A robot combat team needs a radio-controlled walking combat robot with a clamp, for the 30 lb sportsman class. It wins by seizing an opponent of its own weight, lifting one end and walking it about. The audience comes to see it walk, so no wheel or track may touch the floor. The team will enter one machine and fit its own colours, radio settings and event guards to it.

It fights indoors on a steel floor with scars and debris, in bouts of three minutes, and must be ready again soon after. Event rules ask for a power cut-off that is worked by hand from outside, a lamp that shows live power, and a stop when the radio signal is lost. The team's bench supply gives 22 to 24 V through an XT90 plug.

The maker is a small machine-building shop with machining, cutting, welding and printing of its own. It has outside suppliers for castings, mouldings, heat treatment, coatings, drives, fluid power and electronics.

| Need | Target or limit |
|---|---|
| Yearly volume | 1 |
| Mass, ready to fight | 13.6 kg at most (class rule) |
| Travel case, inside | 800 x 500 x 400 mm |
| Walking speed | 0.8 m/s or more |
| Mouth, between the tips | opens 140 mm or more |
| Grip at the tips | 1.2 kN or more until they meet |
| Full closing time | 2.5 s or less |
| Load that the clamp bears | a whole opponent, 13.6 kg |
| Lift at one end of an opponent | 6.8 kg, also while walking |
| Running time at rated load | 3 min or more |
| Landing on its feet | 5 g without lasting damage |
| Air temperature | 5 to 35 °C |
| Battery change | 5 min or less |

**Design reasoning**

**What the bout asks of the machine**

Two needs pull against each other: a grip of 1.2 kN, and 13.6 kg for everything. The load cases are:
- the hardest bite
- a lower jaw that is stopped alone
- a stalled leg drive
- a 5 g landing, which is 13.6 x 9.81 x 5 = 670 N, perhaps all on one side.

**Walking without dead centres**

1. *Legs on eccentrics.* A motor for each leg is too heavy at 0.9 kg apiece. Cranks would need a shaft split at every leg. An eccentric whose radius exceeds throw plus shaft radius, 19.05 + 6.35 = 25.4 mm, lets a straight shaft run through. The cams are 94.8 mm across at the lip.

2. *Three legs a side, 120° apart.* Each leg joins a driven and an idling camshaft, 108 mm apart. Two opposed legs would reach dead centre together. With three, one always has a lever of at least 19.05 x sin 60° = 16.5 mm on the idler, so no belt is needed.

3. *Throw and speed.* Each leg carries the body 2 x 19.05 x sin 60° = 33 mm. Three legs at 550 rpm give 0.91 m/s. A 12.7 mm throw would give 0.60 m/s and miss the target.

4. *Drive torque.* With half an opponent aboard, each side carries 100 N. At a friction of 0.8, weight and push need at most 100 x 0.0165 + 80 x 0.019 = 3.2 N m, plus about 0.5 N m in the cams. An 18 V drill-type gearmotor in low gear is rated at 8.5 N m and limited to 17.

5. *Light legs.* Legs are pocketed HDPE, 12.7 mm thick, and run on PTFE strip over 87.8 mm aluminium journals. The pockets stop short of the heels, since a rim of 3.2 mm alone could be dented by a hard landing on one heel; that costs about 6 g a heel, or 0.07 kg in all. The play on the journals is 0.6 mm. For each kelvin of cooling, HDPE shrinks more than aluminium by about 0.014 mm in the bore and 0.017 mm over the 108 mm between the bores, so the play is gone after 0.6 / 0.031 = 19 K. Journals of 88 mm would leave 0.4 mm, which is gone after 13 K. The cams' lips have 0.7 mm of play, so that they don't rub in the legs first.

**One ram that both bites and lifts**

6. *Oil, not air.* Where the tips meet, each newton of grip costs 218 mm of lever at the beak's tip and about 280 mm through the lower jaw. So 1.2 kN needs 598 N m, or 5.2 kN from the ram on its 115 mm lever. Air at 10 bar would need an 81 mm bore. Oil at 90 bar needs 27 mm; the bought cylinder has 30 mm and 88.9 mm of stroke.

7. *No second actuator.* Another gearmotor for lifting would add 0.9 kg. Instead the lower jaw is pinned to a nose on the beak, 32 mm from the main pivot. As the beak closes, the nose pushes the jaw's root down over a hardened roller, and the jaw's tip rises.

8. *Short force path.* The roller takes up to 23 kN in a bite, and 39 kN if the jaw is stopped alone. Two 7.94 mm steel lugs hold both the beak's pivot and the roller, so these forces close within the lugs.

9. *Frame tube.* The ram still bends the 63.5 x 50.8 x 1.6 tube: 6.35 kN x 64 mm + 2.94 kN x 270 mm = 1,200 N m. The plain section sees about 200 MPa. With slots and flank holes the estimate is 275 MPa, and about 350 at the holes' edges, against 355 for S355. That is 1 % in hand on an estimate, so the stress at the holes must be worked out closely before release, and the holes made smaller or the wall thicker if it stays there. Then the tube must be proof-loaded.

10. *Pump.* A two-way gerotor of 3.57 cm³ a turn reverses the ram without a control valve. At 100 bar and 85 % it needs 6.7 N m, so the same gearmotor serves. At 550 rpm it moves the ram 46 mm/s. Relief valves open at 90 bar and pass the full flow at 100. An accumulator of 25 cm³ takes up the rod's 11.3 cm³.

**Fitting 13.6 kg into the case**

11. *Two like pods.* One pod design is turned end for end, so one drives at the rear and the other at the front. This leaves room for both motors across the frame. Pocketed 6061 plates hang on chromoly tie tubes with 0.7 mm walls.

12. *Motor tails.* The pod plates are pocketed to a 1.05 mm floor and can't bear a 0.905 kg motor hung by its nose. A polycarbonate cradle, 122 mm from the face, takes 0.905 x 75 / 122 = 0.56 kg. It is bonded, so it needs no holes in the tube's loaded roof.

13. *Hoses set the outline.* The 13 mm hose may bend to 51 mm on its inside, so its middle line turns at 58 mm. The loops bring the height to about 330 mm.

14. *Supply.* Two three-cell packs in series give 22.2 V and lie inside the frame tube. Rated current is 30 + 30 + 24 = 84 A. An XT90 link cuts all power, and an open XT90 socket after it takes the bench supply. Two two-channel controllers stop on lost signal. Main leads are 10 AWG and branches 12 AWG.

**Making one robot**

No mould or die pays for one machine.
- Frame: sawn tube and laser-cut S355, welded; the thick lugs are brazed and reamed in line.
- Pod plates, end plates and cams: laser-cut 6061, then pocketed. Bearing seats, and each cam's bore and journal, are finished in one set-up.
- Legs: milled HDPE. Treads: laser-cut rubber.
- Beak and jaw plates: laser-cut O1, milled, then hardened.
- Jaw pins, roller and bushes: turned, hardened and ground. Camshafts and anchor pin: turned 7075.
- Pads, sled and guards: laser-cut plastic sheet.
- Bought: gearmotors, pump, cylinder, accumulator, hoses with woven sleeves, bearings, electrics and fasteners.

**Putting it together and getting back in**

1. Weld, braze, ream and paint the frame.
2. Set the rivet nuts; fit accumulator, roller and controllers.
3. Mount the pump on its post, then the loom and the upper tie rods.
4. Pin in the assembled jaws, then the cylinder.
5. Pass the long rod through, and slide on the bench-built pods. Bond the cradles once the motors lie square.
6. Sleeve, connect, fill and bleed the hoses; charge to 9 bar with the ram in.
7. Slide in the battery; fit the link last.

The battery leaves by one screw and one plug. A walking motor comes out only after its pod is stripped.

**Check against the brief**

| Target | Verdict |
|---|---|
| One a year | met: no dedicated tooling |
| 13.6 kg | missed for now: estimated at 13.6 kg, plus 0.07 kg for solid heels and about 0.04 kg for the hoses' sleeves, which makes 13.7 kg, and skids and a fourth end plate come on top |
| Case | met: about 700 x 426 x 336 mm at the worst of jaw travel and stride |
| 0.8 m/s | met by calculation: 0.91 m/s at 550 rpm, with no wheel or track on the floor |
| Mouth 140 mm | met: 155 mm, with 9° of opening left |
| Grip 1.2 kN | to be tested: 1.5 kN by calculation at 90 bar where the tips meet, but friction takes part of it |
| Closing 2.5 s | met by calculation: 88.9 / 46 = 1.9 s without pump slip, and 2.3 s if 15 % slips |
| Bear 13.6 kg | met: 133 N is far below the bite; the robot itself tips |
| Lift 6.8 kg while walking | missed: about 7.0 kg as it stands, 4.4 kg at the worst of a stride |
| 3 min | charge met by calculation: 5.8 Ah / 84 A = 4.1 min, or 3.3 min with a fifth left in the cells. Heat not shown: the motors, and the oil, which takes 330 W at an open relief valve, must be measured over 3 min in air at 35 °C |
| 5 g | to be tested, also on one heel; the heels are solid, as a pocketed one might be dented |
| 5 to 35 °C | met by calculation for the legs only, with the heat at 35 °C still open: legs fitted at 20 °C run free for 0.6 / 0.031 = 19 K of cooling, so down to 1 °C. At 5 °C that leaves 0.13 mm for all tolerances, which must be checked on the finished parts. With 88 mm journals they would begin to bind at 7 °C, and miss by about 2 K; the price is a little more rattle |
| Battery in 5 min | to be tested |
| Cut-off, lamp, signal loss, bench supply | met: the link is pulled by hand, the lamp is wired after it, and the controllers take 30 V; the failsafe is tested before each event |

Front skids should mend the lift, but there is no mass left for them. They must go on all the same, with their reach worked out for the worst of a stride, but less than 3 mm below the frame, or they would lift the feet off the floor. The body rises 19.05 x (1 - cos 60°) = 9.5 mm in each stride, so the nose dips before they bear, and walking with the load must be tested. Three more points stay open. The frame has 3 mm of clearance at the lowest point of a stride, so the team must say how high the floor's scars and debris stand; the legs may need deeper soles. The right pod is open at the front, and needs an end plate like the other three. The motor ties need a look after each bout, until metal bands replace them.

The hose loops are exposed, and one that is nicked in a bout could burst at up to 100 bar beside someone at the bench. All three therefore wear burst-rated woven sleeves, which the model leaves out, and a hose whose sleeve is cut must be changed before the pump runs again.

I have yet to draw the skids and the fourth end plate into the model that follows. They hold up its release, and so does the mass that I must first save elsewhere, beginning with the pump's 1.0 kg housing: 0.1 kg, and whatever the skids and the fourth end plate weigh.

design.py (build123d, millimetres) builds the pieces and their assembly, and ends with product, the parts list, where each made piece names the folder of its shop programs. Its other words: bodies: what moves as one, the first standing still; joins: how the copies of a body hold; joints: a tree, each at 0 in the pose drawn; loops: pins that close a linkage; couples: gears, screws, belts and cables; followers: pushed along until they touch; cables: drawn only; order: each copy with the way it comes from, and how far; show: about six seconds of the product at work; yearly: how many are made in a year; spec: the ratings, loads, sizes and flows of such a product; drives: what moves each axis; tools: tool points with their payload; balances: it walks, flies, swims or balances. Part 1 of 4:

FILE: design.py
"""A 30 lb combat robot that shuffles on six cam-driven legs, and bites and lifts with one hydraulic ram."""

import math

from build123d import *


# Tie rods
ROD_D = 12.7
ROD_WALL = 0.7
ROD_X = 160
ROD_LOW_Z, ROD_TOP_Z = 20.5, 124.5
ROD_HOLE, FRONT_ROD_HOLE = 12.9, 13.1
STUD_D, STUD_PITCH, STUD_LENGTH = 9.525, 25.4 / 16, 18.5  # 3/8-16 UNC
STUD_HOLE, BRACKET_STUD_HOLE = 9.8, 10.2  # the wider one lets a rod be set to its pod
STUD_COLLAR, STUD_SPIGOT, SPIGOT_D = 1.5, 8, 11.2
SPIGOT_BORE, SPIGOT_BORE_DEPTH = 9.5, 6.5
STUD_NECK_D, STUD_NECK = 7.4, 2.5  # thread relief
NUT_FLATS, NUT_HEX, NUT_HEIGHT = 14.3, 8, 11.5

# Welded frame
TUBE_W, TUBE_H, TUBE_WALL, TUBE_R = 63.5, 50.8, 1.6, 4
TUBE_Z = 10
TUBE_TOP = TUBE_Z + TUBE_H
TUBE_END_X = 176
TUBE_MID_Z, FLOOR_Z = TUBE_Z + TUBE_H / 2, TUBE_Z + TUBE_WALL
FLANK_HOLES_X, FLANK_HOLE_D = (-72, -34, 36, 76, 116), 30  # shut by the controllers' heat plates and the cell guards
CROSS_W, CROSS_H, CROSS_WALL, CROSS_LENGTH = 38.1, 63.5, 1.2, 73
CROSS_Z = 7
CROSS_TOP = CROSS_Z + CROSS_H
CROSS_NOTCH_DEPTH, CROSS_NOTCH_Z = 10.5, 32.5  # room for the lugs and the lift roller
BRACKET_W, BRACKET_T, BRACKET_TOP = 25.4, 3.04, 143
FRONT_X = -ROD_X - BRACKET_W / 2
TUBE_START_X = FRONT_X + CROSS_W
LUG_T, LUG_R, LUG_GAP = 7.94, 12.7, 35.6
LUG_SPAN = LUG_GAP + 2 * LUG_T
LUG_SLOT_W, LUG_ROOF_X, LUG_FLOOR_X = 8.2, -88.5, -106  # each lug runs on through the tube, and is brazed to roof and floor
LUG_THROAT, LUG_ARM_Z, LUG_NUT_HOLE = (-137, 80, -6), (50, 37), 7  # the arm's underside at its nose and its root
LUG_WINDOW = [(-126, 53, 4), (-117, 46, 4), (-108, 53, 4)]
BRACKET_FOOT_X, BRACKET_FOOT_Z = (134, 174), 52
EAR_WINDOW = [(ROD_X, 38, 7), (159, 64, 9)]  # between the two seams, clear of the ram's way from the pin to the feet
LIFT_BAR_X, ROLLER_D, SADDLE_LEAN = -164.5, 19.05, 35
LIFT_SCREW_LEAN, LIFT_SCREW_HOLE, LIFT_SCREW_SINK = 80, 3.2, 6.8  # for ISO 10642 M3; driven from the front, clear of the saddle's loaded floor

# Pods
POD_Y, POD_GAP = 163.5, 54.6
PLATE_T, PLATE_LENGTH, PLATE_Z, PLATE_CORNER = 6.35, 340, 10, 10
PLATE_WAIST_X, PLATE_WAIST = 55, 111.5
END_WINDOW = [(139, 47, 11.5), (139, 84, 11.5), (113.5, 67, 19.5)]
LOW_WINDOW = [(34, 19.5, 6), (123.5, 19, 5.5), (113.5, 67, -32), (79.5, 49, 6)]
MID_WINDOW = [(0, 29, 6.5), (47, 59, 6), (-47, 59, 6)]
GUARD_HOLES, GUARD_HOLE_D = [(21, 90.5), (108, 102.5), (137, 111)], 2.7
TAB_H, TAB_PLAY, TAB_PITCH, TAB_MID_Z = 12.7, 0.2, 39.4, 75.3
END_SCALLOP = 14.5
END_HOLE_PITCH, END_HOLE_D = (16, 13), 3
SPRING_PIN_D, SPRING_PIN_LENGTH = 3, 14
SQUARE_WASHER, SQUARE_WASHER_T = 6, 2.4
EDGE_HOLE_DEPTH, EDGE_THREAD = 11, 9
POCKET_R = 3.3  # corner of the lightening pockets
PLATE_POCKET_X, PLATE_POCKET_DEPTH, PLATE_RIM, WINDOW_RIM = -116, 5.3, 2, 1.5  # on the face toward the legs, from this x on
SEAT_PAD_D, ROD_PAD_D, TAB_PAD, MOTOR_PAD = 31, 16, 34, (58, 33)
END_POCKET_DEPTH = 4.5  # in the end plates' rear faces

# Camshafts, cams and legs
SHAFT_X, SHAFT_Z = 54, 100.5
SHAFT_D, SHAFT_PLAY = 12.7, 0.03
SHAFT_STUB, IDLER_SUNK = 16, 2
SHAFT_COLLAR_D, SHAFT_COLLAR = 15.5, 2.5
SHAFT_END_PLAY = 0.2
SHAFT_BORE, SHAFT_BORE_DEPTH = 6, 46  # from the inboard end
CIRCLIP_GROOVE_D, CIRCLIP_GROOVE, CIRCLIP_T = 11.89, 1.1, 0.89  # 5100-50 retaining ring
TANG_FLATS, TANG_START, TANG_END, TANG_RUNOUT = 9.5, 15, 26.5, 3.97  # measured into the gearmotor from its face
KEY, KEY_SEAT, KEYWAY_W, KEYWAY_TO, KEYWAYS = 3.175, 4.55, 3.2, 7.9, 3  # 1/8 inch square key
BEARING_D, BEARING_W = 28.575, 7.94  # FR8 ball bearing
FLANGE_D, FLANGE_T = 31.12, 1.59  # its flange
REGISTER_D, REGISTER_DEPTH = 31.15, 1.65  # takes that flange, or the pump spacer's spigot
SEAT_D, SEAT_CHAMFER = 28.55, 0.3  # N7, as tight as the bearing bears; retaining compound adds to its grip
SEAL_D, INNER_RING_D = 25, 18
BALL_CIRCLE, BALL_D = 21.5, 4.76
THROW = 19.05
CAM_D, CAM_RIM, CAM_HUB_D, CAM_FILLET = 94.8, 5, 22, 4
CAM_JOURNAL_D, CAM_LIP, CAM_LEAD = 87.8, 1.5, 0.4  # the journal behind the lip that keeps the leg on
CAM_SPOKE, CAM_SPOKE_ANGLE, CAM_BLEND = 6.5, 48, 12
CAM_CHANNEL_W, CAM_CHANNEL_DEPTH, CAM_CHANNEL_STARTS, CAM_CHANNEL_END = 3.97, 11.5, (7, 7, 31), 40  # in the spokes' backs, measured from the cam's centre
LEG_T, LEG_RECESS_D, LEG_VALLEY, LEG_EDGE = 12.7, 95.5, 25, 3
LEG_BORE, LEG_RECESS, LEG_SHOULDER_D, LEG_SHOULDER = 90.4, 1.6, 89, 1.3  # the liner lies between this shoulder and the cam's lip
LINER_T, LINER_W, LINER_CRUSH = 1, 9.7, 0.2
LEG_RING_D, LEG_RING_RISE = 132, 3
LEG_SOLE, LEG_HEEL_X, LEG_HEEL_R, LEG_SLOPE = 81, 96, 16, 65
LEG_TOE_Z, LEG_TOE_R, LEG_NECK_R = -24, 6, 8
LEG_POCKET_DEPTH, LEG_RIM, LEG_RING_WALL, LEG_BOSS_W, LEG_RIB = 11.1, 3.2, 4, 10, 2
LEG_SOLID_ARC = (5, 62)  # about one bore, from the end of the leg
TREAD_T, TREAD_BASE, TREAD_LAND, TREAD_NUB_PITCH, TREAD_RISE = 6, 3.5, 2.5, 5, 42
TREAD_SCREW_SPACING, TREAD_SCREW_RISE = 45, 33
TREAD_SCREW_D, TREAD_SCREW_PITCH, TREAD_SCREW_LENGTH = 4.826, 25.4 / 24, 12.7  # 10-24 UNC
TREAD_HOLE_D, TREAD_HOLE_DEPTH, TREAD_THREAD = 5, 14, 12
WASHER_D, WASHER_T, STACK_PLAY = 63, 1.5, 0.1
LAYER_PITCH = LEG_T + WASHER_T + 2 * STACK_PLAY
STACK = 2 * LAYER_PITCH + LEG_T
DISC_T, DISC_HUB_D, DISC_BORE = 2, 17, 12.8
DISC_LENGTH = (POD_GAP - STACK) / 2 - FLANGE_T - 2 * STACK_PLAY
KEY_LENGTH = 41
PHASES = {"left": (225, 345, 105), "right": (345, 105, 225)}  # inner, middle and outer cam, from +x toward +z

# Gearmotors, measured back from the mounting face
BLOCK, NOSE_T, NOSE_BOSS_D, NOSE_END = (62, 58), 12.7, 52, 26.7
GEARBOX_D, GEARBOX_END, GEARBOX_FLANGE_END = 48, 55, 64
FLANGE_SCREWS = (50, 28)
MOUNT_START, MOUNT_END, CLAMP_END = 70, 91, 104
MOTOR_D, MOTOR_RING_D, MOTOR_END, MOTOR_CAP_END = 45, 47.5, 148, 156
MOTOR_SHAFT_D = 5
MOTOR_RING_END, CAN_BORE, MAGNET_BORE, STACK_SPAN = 132, 42.6, 36, (92, 122)
CAN_SEAM_KEYS, MOTOR_TIE_AT = (109, 119, 129, 141), 122
FACE_HOLES, SIDE_HOLES, STAYS = (48, 20), (33, BLOCK[1]), (52, 47)
FACE_HOLE_D, FACE_SINK_D = 5.5, 11.2  # for ISO 10642 M5
STAY_D, STAY_IN = 5, 8
GEAR_RATIO, CARRIER_END, PLANETS = 47, 30, (44, 52)  # low gear

# Cradles between the frame tube's roof and the walking motors' flux rings
CRADLE_T, CRADLE_W, CRADLE_FOOT, CRADLE_FILLET, CRADLE_ARCH_D = 9.53, 24, (36, 3), 5, 14
CRADLE_TIE_Z, CRADLE_TIE_HOLE = 11, 5  # above the roof
CRADLE_LEAD = 1  # leads the flux ring in when a pod is refitted
MOTOR_TIE_TURN = -100  # where the tie's head lies, from the top of the can

# Beak and lower jaw: outlines run anticlockwise round circles (x, z, radius), hollow where the radius is negative
PIVOT = (-114.5, 99)
EYE, NOSE = (43.5, 117), (-31.5, 4)
JAW_T, JAW_GAP = 9.53, 10.1
CROWN, BEAK_TIP = (-127, 79, 81), (-207.5, 66)
BEAK_BACK, BEAK_THROAT = (61.5, 61), (-22.5, 42)
BEAK = [(0, 0, 16), (*BEAK_BACK, -40), (*EYE, 14.5), CROWN, (*BEAK_TIP, 0), (-212, 91, 21), (-150, 104, -22), (-41.5, 78, -32), (*BEAK_THROAT, -12), (*NOSE, 12.7)]
ARM_FLUTE = [(-146, 144), (-17, 117.5), (13, 126), (-115, 147.5)]  # closed paths of a ball mill
POST_FLUTE = [(6, 20), (10.5, 60), (14, 80), (24, 97), (1, 90), (0.5, 40), (-12, 20)]
FLUTE_BALL_D, FLUTE_DEPTH = 19.05, 3.6
BEAK_POCKET_DEPTHS, BEAK_RIM, BEAK_RIB = (7.5, 4.2), 6, 4  # in hook and arm, on the right face
BEAK_RIB_X, BEAK_POCKET_Z, EYE_PAD_D, TIP_PAD_D = -154, 108, 20, 28
CROWN_BEVEL, CROWN_BEVEL_R, CROWN_BEVEL_MID, CROWN_BEVEL_SPAN = 3, 87, 130, 104
TIP_ANGLE, TIP_FACING, TIP_LAND = 27, 262, 0.5
JAW_ROOT, JAW_KNEE, JAW_HEEL = (0, 0, 15), (-34, -64.5, -30), (-131, -66.5, 35)
JAW = [JAW_ROOT, (-59, -24, 12), (-150, -53, -35), (-163, -85, -1.5), (-168, -80, 3), (-188, -83, -1.5), (-191.5, -78.5, 1.5), (-217.5, -93.5, 1), JAW_HEEL, JAW_KNEE]
JAW_TIE_ALONG, JAW_TIE_IN, JAW_TIE_HOLE = (2, 59), 12.5, 8
JAW_TIP_HOLE, JAW_TIP_HOLE_D = (-175, -91), 6
JAW_BOLT_HOLE = 8.1
JAW_POCKET_DEPTH, JAW_POCKET_FILLET, JAW_RIM = 8, 0.76, 3.5  # on the faces that look at each other
JAW_POCKET_ENDS = ((-32, -13.5, 10.5), (-123, -90, 7.3))
PIN_BORE, PIN_D, PIN_LEAD = 12.7, 12.65, 0.5  # every pin is a greased slip fit, and goes in by hand
PIVOT_PIN_SUNK, PIVOT_PIN_TAIL = 1, 3.5
KEEPER_D, KEEPER_T, KEEPER_THREAD, KEEPER_HOLE_DEPTH = 12, 1, 5.2, 6.3  # ISO 7093 M4 washer, which stands in the pivot pin's groove
ROD_PIN_BORE, ROD_PIN_OUT = 9.5, 25
SLEEVE_SEAT, SLEEVE_D, SLEEVE_LEAD_D, SLEEVE_SHOULDER_D = 15.875, 15.9, 15.7, 17.4
SIDE_PLAY = 0.2
PIN_HEAD_D, PIN_HEAD, ANCHOR_TAIL, ANCHOR_BORE = 15.5, 2, 4, 8
CLIP_GROOVE_D, CLIP_T, CLIP_GROOVE = 10, 1.2, 1.3  # DIN 6799 size 10

# Cylinder, measured forward from its anchor pin
ANCHOR = (182, 99)  # on the barrel's axis, in the rear brackets' ears
ROD_PIN = (PIVOT[0] + EYE[0], PIVOT[1] + EYE[1])
JAW_PIN = (PIVOT[0] + NOSE[0], PIVOT[1] + NOSE[1])
RAM_LENGTH = math.dist(ANCHOR, ROD_PIN)
RAM_SLOPE = math.degrees(math.atan2(ROD_PIN[1] - ANCHOR[1], ANCHOR[0] - ROD_PIN[0]))
BARREL_D, BARREL_START, BARREL_END = 36, 22, 202
RAM_BORE, RAM_ROD_D, BORE_START, PISTON_LENGTH = 30, 12.7, 46, 22
RAM_STROKE, PISTON_START, BARREL_EYE_D, BARREL_EYE_W = 88.9, 66, 18, 63
BORE_END = BORE_START + PISTON_LENGTH + RAM_STROKE
GLAND_START, GLAND_END = 168, 196
RAM_IN = BORE_START - PISTON_START
RAM_OUT = round(RAM_IN + RAM_STROKE, 1)
RAM_PORTS, RAM_PORT_TOP = (42, 163), 30.5
CLEVIS_BACK, CLEVIS_SIDE = 32, 24
NPT_D, NPT_PITCH, NPT_IN = 13.5, 25.4 / 18, 7  # 1/4 NPT
HOSE_D, HOSE_END_LENGTH, OIL_WAY = 13, 43, 5
HOSE_BEND_R, HOSE_STEP = 58, 15
FITTING_ARM = 17
ACCUMULATOR_D, ACCUMULATOR_BORE, ACCUMULATOR_X = 25, 20, (32, 122)  # takes up the rod's 11 cm3
ACCUMULATOR_TIES_X, ACCUMULATOR_TIE_HOLE = (56, 96), 5
SMALL_HOSE_D, FERRULE_D, FERRULE = 5, 8, 13

# Pump and its mount
POST_W, POST_T, POST_X, POST_Z, POST_TOP = 25.4, 7.938, 7, 16, 207
POST_SCREWS_Z, GUSSET_SCREWS_Z, GUSSET_FOOT_SCREW = (24, 50), (75, 105), -44
POST_SINK_D = 9.4  # clears the rivet nuts' rims
GUSSET_ACCESS_D = 7  # in the tube's floor, for the gusset's foot screw; the sled covers it
GUSSET_T, GUSSET_X, GUSSET_HOLE = 6.35, 13, (-15, 38, 15)
GUSSET = [(0, 0, 0), (0, 52, 0), (-10, 46, 10), (-58, 4, 0), (-58, 0, 0)]
PUMP_Y, PUMP_Z = TUBE_W / 2 + POST_T + BLOCK[1] / 2, 175
PUMP_PLATE_X, PUMP_PLATE = POST_X + NOSE_T / 2, (102, 50.8)
PUMP_X = 48
PUMP_BOLT_PITCH, PUMP_PILOT_D, PUMP_PILOT, PUMP_FLANGE = 82.55, 50.8, 5, 7  # SAE AA two-bolt flange
PUMP_BOLT_LENGTH = 57.15
JAM_NUT = 5.6
PUMP_NECK, PUMP_SPLIT, PUMP_BACK = 30, 52, 93
PUMP_SCREW_PITCH, PUMP_SCREW_SEAT = (54, 52), 72
PUMP_PORT_Y, PUMP_PORT_Z = -5, 25
PUMP_PAD_Z, OIL_WAY_Z = 43, 14
SEAL_SCREW_R, SEAL_SCREW_HOLE, SEAL_SCREW_ROOM = 22.2, 6, 6
RELIEF_X, RELIEF_D, RELIEF_THREAD, RELIEF_SEAT_Y, RELIEF_FACE_Y = 63, 10, 10, 7, 43  # on the far side of the pump's cover
GALLERY_Y, GALLERY_D, SHUTTLE_X, SHUTTLE_D = 11, 4, 73, 7
PORT_D, PORT_PITCH, ADAPTER_HEX = 19.05, 25.4 / 16, 15  # SAE-8, 3/4-16 UNF
LOBES, LOBE_CIRCLE, LOBE_R, ROTOR_OFFSET, ROTOR_W, ROTOR_D = 7, 19, 6, 2.2, 10, 44  # gerotor of 3.6 cm3 a turn
PUMP_SHAFT_OUT, PUMP_KEY_AT, PUMP_KEY_LENGTH = 22, -11.9, 12.7
SPACER_D, SPACER_CUP_D, SPACER_WALL = 44, 55.5, 3
SPACER_BORE, SPACER_HOLLOW, SPACER_SPIGOT_D, SPACER_REGISTER_D, SPACER_REGISTER = 26, 36.5, 31.1, 50.85, 5.5  # takes the SAE AA pilot
SPACER_LENGTH, SPACER_SPIGOT = PUMP_X - PUMP_PLATE_X - PLATE_T, PLATE_T + 1.5
COUPLING_D, COUPLING_START, COUPLING_END, COUPLING_FLOOR = 20, 5, 28.5, 12.1
COUPLING_KEYWAY_START = 16  # leaves room for the broach's chips

# Electrics
PACK, PACK_X = (124, 40, 36), (-26, 100)  # behind the pivot lugs
SLED_START, SLED_W, SLED_T, SLED_BEND_R = -90, 54, 2, 2
SLED_HOLES_X, SLED_HOLE = (-60, -12, 46, 94, 142), (40, 26)
DOOR_W, PULL_Z, PULL_D, PULL_RIM = 62, 74, 20, 4
SLED_NUT_Y, SLED_NUT_FLATS, SLED_NUT_LENGTH = 21, 8, 15
BATTERY_PLUG_LENGTH = 36
CELL_GUARD = (PACK_X[1] - PACK_X[0] + PACK[0], PACK[2], 0.5)
FOAM, FOAM_X = (40, 16), (-45, 64)
CONTROLLER, CONTROLLER_X, CONTROLLER_Z, CONTROLLER_HOLES = (112, 50), -64, 35.5, (104, 36)
PAD_T, HEAT_PLATE_T, BOARD_T = 2, 3, 1.6
PAD_WINDOW = (94, 40)
M3_RIVET_NUT, M5_RIVET_NUT = (3, 5, 7), (5, 7, 8)  # thread, hole and length as set
RIVET_NUT_SHANK = 3
GROMMET_AT, GROMMET_HOLE, GROMMET_BORE = (165, -14), 18, 14  # in a slot that is open to the rear
LAMP_AT, LAMP_D, LAMP_H = (120, 17), 12, 5
FUSE_AT, FUSE = (112, -11.5), (44, 16, 8)  # on the rear pack
RECEIVER_AT, RECEIVER = (-12, -8), (26, 36, 13)
TIE_W, TIE_T = 4.6, 1.2
LOOM_TIE_SPAN, LOOM_TIE_R, LOOM_TIE_TAIL, LEAD_TIE_TAIL = 7.2, 2.85, 42, 26
HOSE_TIE_R = 16
FITTING_TIE_Z, FITTING_TIE_R = 3.5, (8.7, 13)  # along its hose end; it lies aslant round the tie rod and round that end
BUNDLE_R = 5.2  # four leads in one tie
MAIN_D, WIRE_D, SIGNAL_D = 5, 4, 2  # 10 AWG, 12 AWG and three-wire leads
SPLICE_D, SPLICE_LENGTH = 6.5, 26

UP = (Align.CENTER, Align.CENTER, Align.MIN)
DOWN = (Align.CENTER, Align.CENTER, Align.MAX)


def heading(a, b):
    """The direction, in degrees, of the straight that leaves circle a and meets circle b."""
    return math.degrees(math.atan2(b[1] - a[1], b[0] - a[0]) - math.asin((b[2] - a[2]) / math.dist(a[:2], b[:2])))


def touch(circle, way, along=0.0, inward=0.0):
    """Where an outline that runs in this direction touches the circle; moved along it, and into the piece."""
    return Vector(*circle[:2]) + Vector(along, inward - circle[2]).rotate(Axis.Z, way)


def wrap(circles):
    """The face inside a band that is drawn tight round the circles."""
    ways = [heading(a, b) for a, b in zip(circles, circles[1:] + circles[:1])]
    edges = []
    for k, circle in enumerate(circles):
        if circle[2]:
            turn = (ways[k] - ways[k - 1]) % 360 - (360 if circle[2] < 0 else 0)
            edges.append(Edge.make_three_point_arc(*(touch(circle, ways[k - 1] + turn * part) for part in (0, 0.5, 1))))
        edges.append(Edge.make_line(touch(circle, ways[k]), touch(circles[(k + 1) % len(circles)], ways[k])))
    return Face(Wire(edges))


def mirrored(circles):
    return [(-x, z, r) for x, z, r in reversed(circles)]


def inset(circle, by):
    return (*circle[:2], circle[2] - by)


def lightening(outline, kept, rim, ribs=()):
    """The pockets that a mill clears inside an outline, if it leaves a rim along that and round the kept faces."""
    with BuildSketch() as pockets:
        add(outline)
        offset(amount=-rim - POCKET_R)
        add([Face(face.outer_wire().offset_2d(margin + POCKET_R)) for faces, margin in ((kept, rim), (ribs, 0)) for face in faces], mode=Mode.SUBTRACT)
        offset(amount=POCKET_R)
    return pockets.sketch


def strip(start, way, length, width):
    """A round-ended face in the xy plane, whose middle line runs so far this way."""
    with BuildSketch() as sketch:
        with Locations((length / 2, 0)):
            SlotCenterToCenter(length, width)
    return Plane((start.X, start.Y), x_dir=way, z_dir=(0, 0, 1)).location * sketch.face()


def turned(points):
    """The half section of a round piece, from (diameter, z) pairs."""
    return Face(Wire.make_polygon([(d / 2, 0, z) for d, z in points]))


def hexagon(flats, start, end):
    """A hexagon with its corners turned off at both ends."""
    corners, lead = flats / math.cos(math.radians(30)), flats * 0.05
    with BuildPart() as part:
        with BuildSketch(Plane.XY.offset(start)):
            RegularPolygon(corners / 2, 6)
        extrude(amount=end - start)
        revolve(turned([(0, start), (flats - 0.2, start), (corners + 0.2, start + lead), (corners + 0.2, end - lead), (flats - 0.2, end), (0, end)]), Axis.Z, mode=Mode.INTERSECT)
    return part.part


def ring(outside, bore, length, lead=0.0, bore_lead=0.0):
    with BuildPart() as part:
        Cylinder(outside / 2, length, align=UP)
        Cylinder(bore / 2, length, align=UP, mode=Mode.SUBTRACT)
        for d, size in ((outside, lead), (bore, bore_lead)):
            if size:
                chamfer(part.edges().filter_by(GeomType.CIRCLE).filter_by(lambda edge: abs(edge.radius - d / 2) < 0.01), size)
    return part.part


def drilled(at, along, d, depth):
    """The room that a twist drill leaves, to take from a piece."""
    point = d / 2 / math.tan(math.radians(59))
    return Plane(at, z_dir=along).location * Solid.revolve(turned([(0, -1), (d, -1), (d, depth), (0, depth + point)]), 360, Axis.Z)


def tapped(at, along, d, pitch, thread, depth):
    """A blind tapped hole: the thread at its major diameter, and the tap drill's hole below it."""
    return drilled(at, along, round(d - pitch, 1), depth).fuse(Solid.make_cylinder(d / 2, thread + 1, Plane(Vector(at) - Vector(along), z_dir=along)))


# ---------------------------------------------------------------- frame

def tie_spread(hole):
    """How far a round hole's centre lies outside the corner that a cable tie is drawn round."""
    return math.sqrt(hole**2 - TIE_W**2) / 2 - 0.05


def tube_holes():
    """(place, direction, diameter) of the round holes in the frame tube's walls."""
    side, tie_z = TUBE_W / 2, ACCUMULATOR_D / 2 + tie_spread(ACCUMULATOR_TIE_HOLE)
    both = [(ROD_X, ROD_LOW_Z, ROD_HOLE), *((x, TUBE_MID_Z, FLANK_HOLE_D) for x in FLANK_HOLES_X), *((x, z, M3_RIVET_NUT[1]) for x, z in CONTROLLER_SCREWS)]
    right = [*((POST_X, z, M5_RIVET_NUT[1]) for z in POST_SCREWS_Z), *((x, TUBE_MID_Z + way * tie_z, ACCUMULATOR_TIE_HOLE) for x in ACCUMULATOR_TIES_X for way in (-1, 1))]
    gusset = [((*GUSSET_FOOT, way * TUBE_H / 2), (0, 0, -way), d) for way, d in ((1, 3.4), (-1, GUSSET_ACCESS_D))]
    return [((x, way * side, z - TUBE_MID_Z), (0, -way, 0), d) for way, own in ((-1, []), (1, right)) for x, z, d in both + own] + gusset


def corners_of(pitch):
    return [Vector(sx * pitch[0] / 2, sy * pitch[1] / 2) for sx in (-1, 1) for sy in (-1, 1)]


CONTROLLER_SCREWS = [(CONTROLLER_X + corner.X, CONTROLLER_Z + corner.Y) for corner in corners_of(CONTROLLER_HOLES)]
GUSSET_FOOT = (GUSSET_X + GUSSET_T / 2, TUBE_W / 2 + GUSSET_FOOT_SCREW)


def lug_slots(end):
    """Both slots for the pivot lugs; they are open at the tube's front end."""
    start = TUBE_START_X - LUG_SLOT_W
    with BuildSketch() as slots:
        with Locations(((start + end) / 2, 0)), GridLocations(0, LUG_GAP + LUG_T, 1, 2):
            SlotCenterToCenter(end - start, LUG_SLOT_W)
    return slots.sketch


def grommet_slot():
    """Lets the battery's leads and their grommet slide out with the sled."""
    with BuildSketch() as slot:
        with Locations((GROMMET_AT[0] + GROMMET_HOLE / 2, GROMMET_AT[1])):
            SlotCenterToCenter(GROMMET_HOLE, GROMMET_HOLE)
    return slot.sketch


def make_frame_tube():
    with BuildPart() as part:
        with BuildSketch(Plane.YZ.offset(TUBE_START_X)):
            RectangleRounded(TUBE_W, TUBE_H, TUBE_R)
            RectangleRounded(TUBE_W - 2 * TUBE_WALL, TUBE_H - 2 * TUBE_WALL, TUBE_R - TUBE_WALL, mode=Mode.SUBTRACT)
        extrude(amount=TUBE_END_X - TUBE_START_X)
        extrude(grommet_slot(), TUBE_H, dir=(0, 0, 1), mode=Mode.SUBTRACT)
        for end, way in ((LUG_ROOF_X, 1), (LUG_FLOOR_X, -1)):
            extrude(lug_slots(end), TUBE_H, dir=(0, 0, way), mode=Mode.SUBTRACT)
        for at, along, d in tube_holes():
            with Locations(Plane(at, z_dir=along)):
                Cylinder(d / 2, 2 * TUBE_R, mode=Mode.SUBTRACT)
    return part.part


CROSS_NOTCH_W, CROSS_NOTCH_H = LUG_SPAN + 0.3, CROSS_TOP - CROSS_NOTCH_Z


def make_cross_tube():
    """Lies along z, with its roof toward +y and its rear wall toward +x."""
    with BuildPart() as part:
        with BuildSketch():
            RectangleRounded(CROSS_W, CROSS_H, TUBE_R)
            RectangleRounded(CROSS_W - 2 * CROSS_WALL, CROSS_H - 2 * CROSS_WALL, TUBE_R - CROSS_WALL, mode=Mode.SUBTRACT)
        extrude(amount=CROSS_LENGTH / 2, both=True)
        with Locations((0, CROSS_H / 2)):
            Box(CROSS_W + 2, 2 * CROSS_NOTCH_DEPTH, CROSS_NOTCH_W, mode=Mode.SUBTRACT)
        with BuildSketch(Plane.YZ):
            with Locations((CROSS_H / 2, 0)):
                RectangleRounded(2 * CROSS_NOTCH_H, CROSS_NOTCH_W, TUBE_R)
        extrude(amount=CROSS_W, mode=Mode.SUBTRACT)
    return part.part


LIFT_SCREW_SPOTS = [LUG_T / 2, LUG_SPAN - LUG_T / 2]


def make_lift_bar():
    """The roller's axle. It lies in the lugs' saddles, and comes out with two screws."""
    with BuildPart() as part:
        Cylinder(PIN_D / 2, LUG_SPAN, align=UP)
        chamfer(part.edges().filter_by(GeomType.CIRCLE), PIN_LEAD)
        with Locations(*[Plane((0, PIN_D / 2, z), z_dir=(0, 1, 0)) for z in LIFT_SCREW_SPOTS]):
            CounterSinkHole(LIFT_SCREW_HOLE / 2, LIFT_SCREW_SINK / 2, counter_sink_angle=90)
    return part.part


def make_lift_roller():
    """The lower jaw rolls over it: 2.1 GPa under the 23 kN of a bite at full stroke, 2.8 GPa under the 39 kN of a jaw that is stopped alone."""
    return ring(ROLLER_D, PIN_BORE, LUG_GAP - 2 * SIDE_PLAY, PIN_LEAD, PIN_LEAD)


def bracket(x, rod_hole, ear=None):
    """Built in the robot's x and z."""
    with BuildPart() as part:
        with BuildSketch():
            with Locations((x, (CROSS_Z + BRACKET_TOP) / 2)):
                RectangleRounded(BRACKET_W, BRACKET_TOP - CROSS_Z, 1)
            if ear:
                add(wrap(ear))
            with Locations((x, ROD_LOW_Z)):
                Circle(rod_hole / 2, mode=Mode.SUBTRACT)
            with Locations((x, ROD_TOP_Z)):
                Circle(BRACKET_STUD_HOLE / 2, mode=Mode.SUBTRACT)
        extrude(amount=BRACKET_T)
    return part.part


def make_front_bracket():
    return bracket(-ROD_X, FRONT_ROD_HOLE)


def make_rear_bracket():
    """Its ear takes the cylinder's anchor pin, and leads the ram's force into the tube's flank."""
    with BuildPart() as part:
        add(bracket(ROD_X, ROD_HOLE, [*((x, BRACKET_FOOT_Z, 2) for x in BRACKET_FOOT_X), (*ANCHOR, LUG_R), (ROD_X - BRACKET_W / 2 + 2, ANCHOR[1], 0)]))
        extrude(wrap(EAR_WINDOW), BRACKET_T, dir=(0, 0, 1), mode=Mode.SUBTRACT)
        with Locations(ANCHOR):
            Hole(PIN_BORE / 2)
    return part.part


JAW_SHIN_WAY, JAW_UNDER_WAY = heading(JAW_HEEL, JAW_KNEE), heading(JAW_KNEE, JAW_ROOT)
LIFT_BAR_LINE = Vector(*JAW_PIN) + touch(JAW_ROOT, JAW_UNDER_WAY, 0, -ROLLER_D / 2)
LIFT_BAR = (LIFT_BAR_X, LIFT_BAR_LINE.Y + (LIFT_BAR_X - LIFT_BAR_LINE.X) * math.tan(math.radians(JAW_UNDER_WAY)))
LIFT_SCREW_WAY = Vector(0, -1).rotate(Axis.Z, LIFT_SCREW_LEAN)
LIFT_SCREW_SEAT = (Vector(*LIFT_BAR, LUG_T / 2) + LIFT_SCREW_WAY * PIN_BORE / 2, LIFT_SCREW_WAY)
KEEPER = (PIVOT[0], PIVOT[1] - (CLIP_GROOVE_D + KEEPER_D) / 2 - 0.1)
KEEPER_SEAT = ((*KEEPER, 0), (0, 0, 1))


def make_pivot_lug():
    """Built in the robot's x and z. Its arm carries the lift bar, so the bite's forces meet within this one plate."""
    nose = FRONT_X + CROSS_WALL + 0.3
    saddle = [(x, LIFT_BAR[1] + (x - LIFT_BAR_X) * math.tan(math.radians(SADDLE_LEAN)), 0) for x in (2 * LIFT_BAR_X - nose, nose)]
    outline = [(TUBE_START_X, TUBE_Z, 0), (LUG_FLOOR_X, TUBE_Z, 0), (LUG_ROOF_X, TUBE_TOP, 0), (*PIVOT, LUG_R), LUG_THROAT, *saddle, (nose, LUG_ARM_Z[0], 0), (TUBE_START_X, LUG_ARM_Z[1], 0)]
    with BuildPart() as part:
        extrude(wrap(outline), LUG_T, dir=(0, 0, 1))
        extrude(wrap(LUG_WINDOW), LUG_T, dir=(0, 0, 1), mode=Mode.SUBTRACT)
        with Locations(PIVOT, LIFT_BAR):
            Hole(PIN_BORE / 2)
        with Locations(CONTROLLER_SCREWS[0]):
            Hole(LUG_NUT_HOLE / 2)
        add([tapped(*LIFT_SCREW_SEAT, 3, 0.5, EDGE_THREAD, EDGE_HOLE_DEPTH), tapped(*KEEPER_SEAT, 4, 0.7, KEEPER_THREAD, KEEPER_HOLE_DEPTH)], mode=Mode.SUBTRACT)
    return part.part


ROD_END_Y = POD_Y + POD_GAP / 2
FRONT_ROD_Y, REAR_ROD_Y, STUB_Y = CROSS_LENGTH / 2 + BRACKET_T, TUBE_W / 2 + BRACKET_T, TUBE_W / 2 - TUBE_WALL


def tie_tube(span):
    return ring(ROD_D, ROD_D - 2 * ROD_WALL, span - 2 * STUD_COLLAR)


def make_front_tie_tube():
    return tie_tube(ROD_END_Y - FRONT_ROD_Y)


def make_rear_tie_tube():
    return tie_tube(ROD_END_Y - REAR_ROD_Y)


def make_long_tie_tube():
    return tie_tube(2 * ROD_END_Y)


def make_stub_tie_tube():
    """Ends flush inside the frame tube's wall, so that the battery can slide past."""
    return ring(ROD_D, ROD_D - 2 * ROD_WALL, ROD_END_Y - STUD_COLLAR - STUB_Y)


def make_rod_end():
    """The threaded end of a tie rod; its shoulder is at z = 0."""
    back = -STUD_COLLAR - STUD_SPIGOT
    with BuildPart() as part:
        revolve(turned([(0, back), (SPIGOT_D - 1, back), (SPIGOT_D, back + 0.5), (SPIGOT_D, -STUD_COLLAR), (ROD_D, -STUD_COLLAR), (ROD_D, 0), (STUD_NECK_D, 0), (STUD_NECK_D, STUD_NECK),
                        (STUD_D, STUD_NECK), (STUD_D, STUD_LENGTH - 1), (STUD_D - 2, STUD_LENGTH), (0, STUD_LENGTH)]), Axis.Z)
        add(drilled((0, 0, back), (0, 0, 1), SPIGOT_BORE, SPIGOT_BORE_DEPTH), mode=Mode.SUBTRACT)
    return part.part


# ---------------------------------------------------------------- pods

TAB_Z = [TAB_MID_Z - PLATE_Z + way * TAB_PITCH / 2 for way in (-1, 1)]
NOTCH_X = PLATE_LENGTH / 2 - PLATE_T
SEATS = [(way * SHAFT_X, SHAFT_Z - PLATE_Z) for way in (-1, 1)]
GUARD_SPOTS = [(way * x, z) for way in (-1, 1) for x, z in GUARD_HOLES]
ROD_SPOTS = [(way * ROD_X, z - PLATE_Z) for way in (-1, 1) for z in (ROD_LOW_Z, ROD_TOP_Z)]
EDGE_HOLES = [((way * NOTCH_X, z, PLATE_T / 2), (-way, 0, 0)) for way in (-1, 1) for z in TAB_Z]
MOTOR_SPOTS = [(SEATS[1][0] + spot.X, SEATS[1][1] + spot.Y) for spot in corners_of(FACE_HOLES)]


PLATE_HALF = [*((PLATE_LENGTH / 2 - PLATE_CORNER, z, PLATE_CORNER) for z in (PLATE_CORNER, ROD_TOP_Z - PLATE_Z)), (PLATE_WAIST_X, PLATE_WAIST + 100, -100)]
PLATE_OUTLINE = PLATE_HALF + mirrored(PLATE_HALF)
PLATE_WINDOWS = [END_WINDOW, LOW_WINDOW, mirrored(END_WINDOW), mirrored(LOW_WINDOW), MID_WINDOW]


def plate_pockets(motor, way=1):
    """Those on this side of PLATE_POCKET_X. The plate stays solid under the bearings' flanges, round the rods and the tabs, and where a gearmotor is screwed on; a rib stays each seat."""
    with BuildSketch() as solid:
        with Locations((PLATE_POCKET_X - way * PLATE_LENGTH / 2, 0)):
            Rectangle(PLATE_LENGTH, PLATE_LENGTH)
    with BuildSketch() as pads:
        with Locations(*SEATS):
            Circle(SEAT_PAD_D / 2)
        with Locations(*ROD_SPOTS):
            Circle(ROD_PAD_D / 2)
        with Locations(*[(end * PLATE_LENGTH / 2, z) for end in (-1, 1) for z in TAB_Z]):
            Rectangle(TAB_PAD, TAB_H + TAB_PLAY)
        if motor:
            with Locations(SEATS[1]):
                Rectangle(*MOTOR_PAD)
    frames = [wrap([inset(circle, -WINDOW_RIM) for circle in window]) for window in PLATE_WINDOWS]
    runs = [(Vector(*seat), Vector(*corner[:2]) - seat) for seat, corner in zip(SEATS[::-1], MID_WINDOW[1:])]
    ribs = [strip(seat, run, run.length, PLATE_RIM) for seat, run in runs]
    return lightening(wrap(PLATE_OUTLINE), [*solid.faces(), *pads.faces()], PLATE_RIM, frames + ribs)


def pod_plate(rod_hole, motor):
    """The face toward the legs is on top."""
    with BuildPart() as part:
        with BuildSketch():
            add(wrap(PLATE_OUTLINE))
            for window in PLATE_WINDOWS:
                add(wrap(window), mode=Mode.SUBTRACT)
            with Locations(*[(way * PLATE_LENGTH / 2, z) for way in (-1, 1) for z in TAB_Z]):
                Rectangle(2 * PLATE_T, TAB_H + TAB_PLAY, mode=Mode.SUBTRACT)
        extrude(amount=PLATE_T)
        extrude(Pos(0, 0, PLATE_T) * plate_pockets(motor), PLATE_POCKET_DEPTH, dir=(0, 0, -1), mode=Mode.SUBTRACT)
        with Locations(*ROD_SPOTS):
            Hole(rod_hole / 2)
        with Locations(*GUARD_SPOTS):
            Hole(GUARD_HOLE_D / 2)
        with Locations(*[(*seat, PLATE_T) for seat in SEATS]):
            CounterSinkHole(SEAT_D / 2, SEAT_D / 2 + SEAT_CHAMFER, counter_sink_angle=90)
    return part.part


def make_outer_plate():
    with BuildPart() as part:
        add(pod_plate(STUD_HOLE, motor=False))
        add([drilled(at, along, SPRING_PIN_D, EDGE_THREAD) for at, along in EDGE_HOLES], mode=Mode.SUBTRACT)
    return part.part


def make_inner_plate():
    with BuildPart() as part:
        add(pod_plate(ROD_HOLE, motor=True))
        extrude(plate_pockets(True, -1), PLATE_POCKET_DEPTH, dir=(0, 0, 1), mode=Mode.SUBTRACT)  # the idler's end is pocketed from the other face
        add([tapped(at, along, 3, 0.5, EDGE_THREAD, EDGE_HOLE_DEPTH) for at, along in EDGE_HOLES], mode=Mode.SUBTRACT)
        with Locations(*[(*spot, PLATE_T) for spot in MOTOR_SPOTS]):  # gearmotor screws
            CounterSinkHole(FACE_HOLE_D / 2, FACE_SINK_D / 2, counter_sink_angle=90)
    return part.part


TAB_Y = (POD_GAP + PLATE_T) / 2
END_HOLES = [(k * END_HOLE_PITCH[0], way * END_HOLE_PITCH[1] / 2) for k in (-1, 0, 1) for way in (-1, 1)]


def end_plate_body():
    """What lies between the pod's two plates."""
    height = TAB_PITCH + TAB_H
    scallop_r = ((POD_GAP / 2) ** 2 + END_SCALLOP**2) / (2 * END_SCALLOP)
    with BuildSketch() as body:
        Rectangle(POD_GAP, height)
        with GridLocations(0, height + 2 * (scallop_r - END_SCALLOP), 1, 2):
            Circle(scallop_r, mode=Mode.SUBTRACT)
    return body.sketch


def end_plate_pocket():
    with BuildSketch() as pocket:
        add(end_plate_body())
        offset(amount=-PLATE_RIM - POCKET_R)
        offset(amount=POCKET_R)
    return pocket.sketch

def make_end_plate():
    """Its tabs toward +x lie in the outer plate, and its pocket is on top."""
    with BuildPart() as part:
        with BuildSketch():
            add(end_plate_body())
            with GridLocations(2 * TAB_Y, TAB_PITCH, 2, 2):
                Rectangle(PLATE_T, TAB_H)
        extrude(amount=PLATE_T)
        extrude(Pos(0, 0, PLATE_T) * end_plate_pocket(), END_POCKET_DEPTH, dir=(0, 0, -1), mode=Mode.SUBTRACT)
        with Locations(*END_HOLES):
            Hole(END_HOLE_D / 2)
        for x, d in ((TAB_Y, SPRING_PIN_D), (-TAB_Y, 3.2)):
            with Locations((x, -TAB_PITCH / 2), (x, TAB_PITCH / 2)):
                Hole(d / 2)
    return part.part


def keyway():
    return Face(Wire.make_polygon([(0, -KEYWAY_W / 2), (KEYWAY_TO, -KEYWAY_W / 2), (KEYWAY_TO, KEYWAY_W / 2), (0, KEYWAY_W / 2)]))


CAM_SPOKES = (CAM_SPOKE_ANGLE, -CAM_SPOKE_ANGLE, 180)
CAM_CHANNELS = [[Vector(THROW, 0) + Vector(r, 0).rotate(Axis.Z, angle) for r in (start, CAM_CHANNEL_END)] for angle, start in zip(CAM_SPOKES, CAM_CHANNEL_STARTS)]


def make_cam():
    """Built about its shaft, with the throw along +x and the lip at z = 0. Three keyways let one design take any phase."""
    rim = CAM_D / 2 - CAM_RIM
    with BuildSketch() as openings:
        with Locations((THROW, 0)):
            Circle(rim)
            for angle in CAM_SPOKES:
                Rectangle(CAM_D, CAM_SPOKE, rotation=angle, align=(Align.MIN, Align.CENTER), mode=Mode.SUBTRACT)
        Circle(CAM_HUB_D / 2, mode=Mode.SUBTRACT)
        fillet(openings.vertices().filter_by(lambda v: v.X > THROW and abs(v.Y) < 1), CAM_BLEND)
        corners = openings.vertices().filter_by(lambda v: math.dist((v.X, v.Y), (THROW, 0)) > rim - 0.01 or abs(abs(v.Y) - CAM_SPOKE / 2) < 0.01)
        fillet(corners.filter_by(lambda v: abs(v.Y) > 1), CAM_FILLET)
    with BuildPart() as part:
        with BuildSketch():
            with Locations((THROW, 0)):
                Circle(CAM_D / 2)
            add(openings.sketch, mode=Mode.SUBTRACT)
            Circle(SHAFT_D / 2, mode=Mode.SUBTRACT)
            with PolarLocations(0, KEYWAYS):
                add(keyway(), mode=Mode.SUBTRACT)
        extrude(amount=LEG_T)
        journal = [(CAM_D + 2, CAM_LIP), (CAM_D + 2, LEG_T), (CAM_JOURNAL_D - 2 * CAM_LEAD, LEG_T), (CAM_JOURNAL_D, LEG_T - CAM_LEAD), (CAM_JOURNAL_D, CAM_LIP)]
        revolve(Pos(THROW, 0) * turned(journal), Axis((THROW, 0, 0), (0, 0, 1)), mode=Mode.SUBTRACT)
        with BuildSketch(Plane.XY.offset(LEG_T)):
            for start, end in CAM_CHANNELS:
                SlotCenterPoint((start + end) / 2, end, CAM_CHANNEL_W)
        extrude(amount=-CAM_CHANNEL_DEPTH, mode=Mode.SUBTRACT)
    return part.part


def make_leg_washer():
    with BuildPart() as part:
        with BuildSketch():
            Circle(WASHER_D / 2)
            Circle(ROD_HOLE / 2, mode=Mode.SUBTRACT)
            Rectangle(KEYWAY_TO + 0.2, KEY + 0.3, align=(Align.MIN, Align.CENTER), mode=Mode.SUBTRACT)
        extrude(amount=WASHER_T)
    return part.part


def make_end_disc():
    """Closes a stack of cams; its hub bears on the bearing's inner ring only, and is faced back if the plate of legs or cams runs thick."""
    with BuildPart() as part:
        revolve(turned([(DISC_BORE, 0), (WASHER_D, 0), (WASHER_D, DISC_T), (DISC_HUB_D, DISC_T), (DISC_HUB_D, DISC_LENGTH), (DISC_BORE, DISC_LENGTH)]), Axis.Z)
    return part.part


HEEL = (LEG_HEEL_X, LEG_HEEL_R - LEG_SOLE, LEG_HEEL_R)
HEEL_END = LEG_HEEL_X + LEG_HEEL_R * math.radians(LEG_SLOPE)
TREAD_END = HEEL_END + TREAD_RISE
TREAD_SCREWS = [-HEEL_END - TREAD_SCREW_RISE, *(k * TREAD_SCREW_SPACING for k in range(-2, 3)), HEEL_END + TREAD_SCREW_RISE]


def sole(s, out=0.0):
    """The point that lies s along the leg's sole from its middle, and so far out from it."""
    way = min(max(math.degrees((abs(s) - LEG_HEEL_X) / LEG_HEEL_R), 0), LEG_SLOPE)
    at = touch(HEEL, way, abs(s) - LEG_HEEL_X - LEG_HEEL_R * math.radians(way), -out)
    return Vector(at.X if s >= 0 else -at.X, at.Y)


TREAD_HOLES = [(sole(s) + (0, 0, LEG_T / 2), sole(s) - sole(s, 1)) for s in TREAD_SCREWS]


def leg_foot():
    slope = math.radians(LEG_SLOPE)
    toe_x = LEG_HEEL_X + (LEG_TOE_Z - HEEL[1]) / math.tan(slope) + (LEG_HEEL_R - LEG_TOE_R) / math.sin(slope)
    half = [HEEL, (toe_x, LEG_TOE_Z, LEG_TOE_R), (LEG_HEEL_X, 0, 0)]
    return half + mirrored(half)


def leg_outline():
    with BuildSketch() as outline:
        add(wrap(leg_foot()))
        with Locations((0, LEG_RING_RISE)), GridLocations(2 * SHAFT_X, 0, 2, 1):
            Circle(LEG_RING_D / 2)
        fillet(outline.vertices().filter_by(lambda v: abs(v.X) < 1 and v.Y > 0), LEG_VALLEY)
        fillet(outline.vertices().filter_by(lambda v: LEG_TOE_Z + LEG_TOE_R < v.Y < -1), LEG_NECK_R)
    return outline.sketch


def leg_pockets():
    """A boss stands round each of the tread's screws, and runs on as a rib to the bores' walls; another rib ties the valley to them. One ring is solid at its end, and so are both heels, for a hard landing on one of them."""
    centres = [Vector(way * SHAFT_X, 0) for way in (-1, 1)]
    walls = [Pos(centre) * Face(Wire.make_circle(LEG_BORE / 2 + LEG_RING_WALL)) for centre in centres]
    heels = [Pos(way * LEG_HEEL_X, HEEL[1]) * Face(Wire.make_circle(LEG_HEEL_R)) for way in (-1, 1)]
    ribs = [strip(at, along, length, width) for at, along in TREAD_HOLES for length, width in ((TREAD_THREAD, LEG_BOSS_W), (LEG_SOLE, LEG_RIB))]
    valley = strip(Vector(), (0, 1), LEG_RING_D / 2, LEG_RIB)
    solid = Face(Wire.make_polygon([centres[1], *(centres[1] + Vector(LEG_RING_D, 0).rotate(Axis.Z, angle) for angle in LEG_SOLID_ARC)]))
    return lightening(leg_outline(), [], LEG_RIM, [*walls, *heels, *ribs, valley, solid])


def make_leg():
    """Its lightening pockets open toward z = 0, and the cams enter from the other face."""
    with BuildPart() as part:
        extrude(leg_outline(), LEG_T, dir=(0, 0, 1))
        fillet(part.edges().filter_by(Plane.XY), LEG_EDGE)
        with Locations((0, 0, LEG_T)), GridLocations(2 * SHAFT_X, 0, 2, 1):
            CounterBoreHole(LEG_SHOULDER_D / 2, LEG_BORE / 2, LEG_T - LEG_SHOULDER)
            Cylinder(LEG_RECESS_D / 2, LEG_RECESS, align=DOWN, mode=Mode.SUBTRACT)
        extrude(leg_pockets(), LEG_POCKET_DEPTH, dir=(0, 0, 1), mode=Mode.SUBTRACT)
        add([tapped(at, along, TREAD_SCREW_D, TREAD_SCREW_PITCH, TREAD_THREAD, TREAD_HOLE_DEPTH) for at, along in TREAD_HOLES], mode=Mode.SUBTRACT)
    return part.part


def make_leg_liner():
    """Cut a little long, and sprung into the leg's bore. Its friction circle, 4.4 mm, is small beside the 16.5 mm lever with which the legs turn the idler."""
    return ring(LEG_BORE + LINER_CRUSH, LEG_BORE - 2 * LINER_T, LINER_W)


def tread_outline():
    land = TREAD_NUB_PITCH + 0.5
    starts = [-TREAD_END, *(s + land for s in sorted(TREAD_SCREWS))]
    ends = [*(s - land for s in sorted(TREAD_SCREWS)), TREAD_END]
    points = []
    for start, end in zip(starts, ends):
        count = max(round((end - start) / TREAD_NUB_PITCH), 1)
        for k in range(count):
            points += [sole(start + (end - start) * (k + part) / count, out) for part, out in ((0, TREAD_BASE if k else TREAD_LAND), (0.3, TREAD_T), (0.7, TREAD_T))]
        points.append(sole(end, TREAD_LAND))
    with BuildSketch() as outline:
        with BuildLine():
            Polyline(sole(-HEEL_END), sole(-TREAD_END), *points, sole(TREAD_END), sole(HEEL_END))
            for way in (-1, 1):
                ThreePointArc(*(sole(way * s) for s in (HEEL_END, (HEEL_END + LEG_HEEL_X) / 2, LEG_HEEL_X)))
            Line(sole(-LEG_HEEL_X), sole(LEG_HEEL_X))
        make_face()
    return outline.sketch


def make_tread():
    with BuildPart() as part:
        extrude(tread_outline(), LEG_T, dir=(0, 0, 1))
        with Locations(*[Plane(at, z_dir=along) for at, along in TREAD_HOLES]):
            Cylinder(TREAD_HOLE_D / 2, 2 * TREAD_T, mode=Mode.SUBTRACT)
    return part.part


JOURNAL_D = SHAFT_D - SHAFT_PLAY
POD_HALF = POD_GAP / 2 + PLATE_T
IDLER_HALF = POD_HALF - IDLER_SUNK
CENTRE_HOLE_D = 4
DRIVE_KEYSEATS = [(-KEY_LENGTH / 2, KEY_LENGTH / 2), (POD_HALF + 2.5, POD_HALF + SHAFT_STUB + KEY)]
CIRCLIP_Z = POD_HALF + SHAFT_END_PLAY


def cut_keyseat(start, end):
    with BuildSketch(Plane((KEY_SEAT, 0, (start + end) / 2), x_dir=(0, 0, 1), z_dir=(1, 0, 0))) as seat:
        SlotOverall(end - start, KEY)
    return extrude(seat.sketch, SHAFT_D, mode=Mode.PRIVATE)


def tang_flats(face):
    """What is milled off the end that enters a gearmotor whose mounting face lies at this z."""
    with BuildSketch(Plane.XZ) as swept:
        with Locations((0, face - TANG_END)), GridLocations(TANG_FLATS + 2 * TANG_RUNOUT, 0, 2, 1):
            SlotCenterToCenter(2 * (TANG_END - TANG_START), 2 * TANG_RUNOUT, rotation=90)
    return extrude(swept.sketch, SHAFT_D, both=True, mode=Mode.PRIVATE)


def make_idler_camshaft():
    """The middle of the pod is at z = 0."""
    end = IDLER_HALF
    with BuildPart() as part:
        revolve(turned([(0, -end), (JOURNAL_D - 1, -end), (JOURNAL_D, 0.5 - end), (JOURNAL_D, end - 0.5), (JOURNAL_D - 1, end), (CENTRE_HOLE_D, end), (0, end - CENTRE_HOLE_D / 2)]), Axis.Z)
        add([cut_keyseat(-KEY_LENGTH / 2, KEY_LENGTH / 2), drilled((0, 0, -end), (0, 0, 1), SHAFT_BORE, SHAFT_BORE_DEPTH)], mode=Mode.SUBTRACT)
    return part.part


def make_drive_camshaft():
    """Its collar and its circlip hold the two plates together, also where the pod has no end plate."""
    end, collar, tang = POD_HALF + SHAFT_STUB, -CIRCLIP_Z - FLANGE_T, -POD_HALF - TANG_END
    with BuildPart() as part:
        revolve(turned([(0, tang), (JOURNAL_D - 1, tang), (JOURNAL_D, tang + 0.5), (JOURNAL_D, collar - SHAFT_COLLAR), (SHAFT_COLLAR_D, collar - SHAFT_COLLAR), (SHAFT_COLLAR_D, collar),
                        (JOURNAL_D, collar), (JOURNAL_D, end - 0.5), (JOURNAL_D - 1, end), (CENTRE_HOLE_D, end), (0, end - CENTRE_HOLE_D / 2)]), Axis.Z)
        with Locations((0, 0, CIRCLIP_Z)):
            add(ring(SHAFT_COLLAR_D, CIRCLIP_GROOVE_D, CIRCLIP_GROOVE), mode=Mode.SUBTRACT)
        add([*(cut_keyseat(*seat) for seat in DRIVE_KEYSEATS), tang_flats(-POD_HALF), drilled((0, 0, tang), (0, 0, 1), SHAFT_BORE, SHAFT_BORE_DEPTH)], mode=Mode.SUBTRACT)
    return part.part


# ---------------------------------------------------------------- beak and lower jaw

CROWN_BEVEL_AT = Vector(*CROWN[:2]) + Vector(CROWN[2] - CROWN_BEVEL - CROWN_BEVEL_R, 0).rotate(Axis.Z, CROWN_BEVEL_MID)
BEAK_BORES = [((0, 0), SLEEVE_SEAT), (EYE, PIN_BORE), (NOSE, PIN_BORE)]


def ball_pass(start, end, floor):
    """The room that the ball mill leaves between two points."""
    run = Vector(*end) - Vector(*start)
    with BuildPart() as swept:
        with BuildSketch():
            with Locations((run.length / 2, 0)):
                SlotCenterToCenter(run.length, FLUTE_BALL_D)
            split(bisect_by=Plane.XZ)
        revolve(axis=Axis.X)
    return Plane((*start, floor + FLUTE_BALL_D / 2), x_dir=run, z_dir=(0, 0, 1)).location * Rot(90, 0, 0) * swept.part


def beak_pockets():
    """(face, depth) of the hook's pocket and of the arm's. They end above the post, which takes the nose's force."""
    pads = [Pos(at) * Face(Wire.make_circle(d / 2)) for at, d in ((EYE, EYE_PAD_D), (BEAK_TIP, TIP_PAD_D))]
    rib, post = strip(Vector(BEAK_RIB_X, 0), (0, 1), 2 * BEAK_POCKET_Z, BEAK_RIB), Face(Wire.make_rect(2 * BEAK_POCKET_Z, 2 * BEAK_POCKET_Z))
    return list(zip(lightening(wrap(BEAK), pads, BEAK_RIM, [rib, post]).faces().sort_by(Axis.X), BEAK_POCKET_DEPTHS))


def make_beak():
    """Built about the main pivot."""
    half, wide = JAW_T / 2, CROWN_BEVEL + 1
    arm_flute, post_flute = ([ball_pass(a, b, half - FLUTE_DEPTH) for a, b in zip(path, path[1:] + path[:1])] for path in (ARM_FLUTE, POST_FLUTE))
    bevel = turned([(2 * (CROWN_BEVEL_R - 1), half + 1), (2 * (CROWN_BEVEL_R + wide), half - wide), (2 * (CROWN_BEVEL_R + wide), half + 1)])
    crown = Pos(CROWN_BEVEL_AT) * Rot(0, 0, CROWN_BEVEL_MID - CROWN_BEVEL_SPAN / 2) * Solid.revolve(bevel, CROWN_BEVEL_SPAN, Axis.Z)
    tip = Pos(*BEAK_TIP, TIP_LAND / 2) * Rot(0, 0, TIP_FACING) * Rot(0, TIP_ANGLE, 0) * Solid.make_box(40, 50, 10, Plane((-20, -25, 0)))
    with BuildPart() as part:
        extrude(Pos(0, 0, -half) * wrap(BEAK), JAW_T, dir=(0, 0, 1))
        for at, d in BEAK_BORES:
            with Locations(Plane((*at, -half), z_dir=(0, 0, -1))):
                CounterSinkHole(d / 2, d / 2 + PIN_LEAD, counter_sink_angle=90)
        for pocket, depth in beak_pockets():
            extrude(Pos(0, 0, -half) * pocket, depth, dir=(0, 0, 1), mode=Mode.SUBTRACT)
            fillet(part.edges().filter_by_position(Axis.Z, depth - half - 0.01, depth - half + 0.01).filter_by(Plane.XY), JAW_POCKET_FILLET)
        for cut in arm_flute:
            add(cut, mode=Mode.SUBTRACT)
        for cut in (*post_flute, crown, tip):
            add([cut, cut.mirror(Plane.XY)], mode=Mode.SUBTRACT)
    return part.part


JAW_POCKET = [JAW_POCKET_ENDS[0], inset(JAW[1], JAW_RIM), JAW_POCKET_ENDS[1], inset(JAW_KNEE, JAW_RIM)]
JAW_HOLES = [((0, 0), JAW_BOLT_HOLE), (JAW_TIP_HOLE, JAW_TIP_HOLE_D), *((touch(JAW_HEEL, JAW_SHIN_WAY, along, JAW_TIE_IN), JAW_TIE_HOLE) for along in JAW_TIE_ALONG)]


def make_jaw_plate():
    """The left one, built about its pin; its pocket opens toward z = 0."""
    with BuildPart() as part:
        extrude(wrap(JAW), JAW_T, dir=(0, 0, 1))
        extrude(wrap(JAW_POCKET), JAW_POCKET_DEPTH, dir=(0, 0, 1), mode=Mode.SUBTRACT)
        fillet(part.faces().filter_by(Plane.XY).sort_by(Axis.Z)[1].edges(), JAW_POCKET_FILLET)
        for at, d in JAW_HOLES:
            with Locations(at):
                Hole(d / 2)
    return part.part


def make_right_jaw_plate():
    with BuildPart() as part:
        add(mirror(make_jaw_plate(), Plane.XY.offset(JAW_T / 2), mode=Mode.PRIVATE))
    return part.part


def groove(d, start, width):
    return Pos(0, 0, start) * ring(PIN_HEAD_D, d, width)


PIVOT_PIN_LENGTH = LUG_SPAN - PIVOT_PIN_SUNK + PIVOT_PIN_TAIL
PIVOT_GROOVE = (CLIP_GROOVE_D, LUG_SPAN - PIVOT_PIN_SUNK - (CLIP_GROOVE - KEEPER_T) / 2, CLIP_GROOVE)


def make_pivot_pin():
    """It bends together with the sleeve: 460 MPa under the 23 kN of a bite at full stroke, 790 MPa under the 40 kN of a jaw that is stopped alone."""
    with BuildPart() as part:
        Cylinder(PIN_D / 2, PIVOT_PIN_LENGTH, align=UP)
        chamfer(part.edges().filter_by(GeomType.CIRCLE), PIN_LEAD)
        add(groove(*PIVOT_GROOVE), mode=Mode.SUBTRACT)
    return part.part


SLEEVE_LENGTH = LUG_GAP - 2 * SIDE_PLAY
SLEEVE_FIT = ((SLEEVE_LENGTH - JAW_T) / 2, (SLEEVE_LENGTH + JAW_T) / 2)
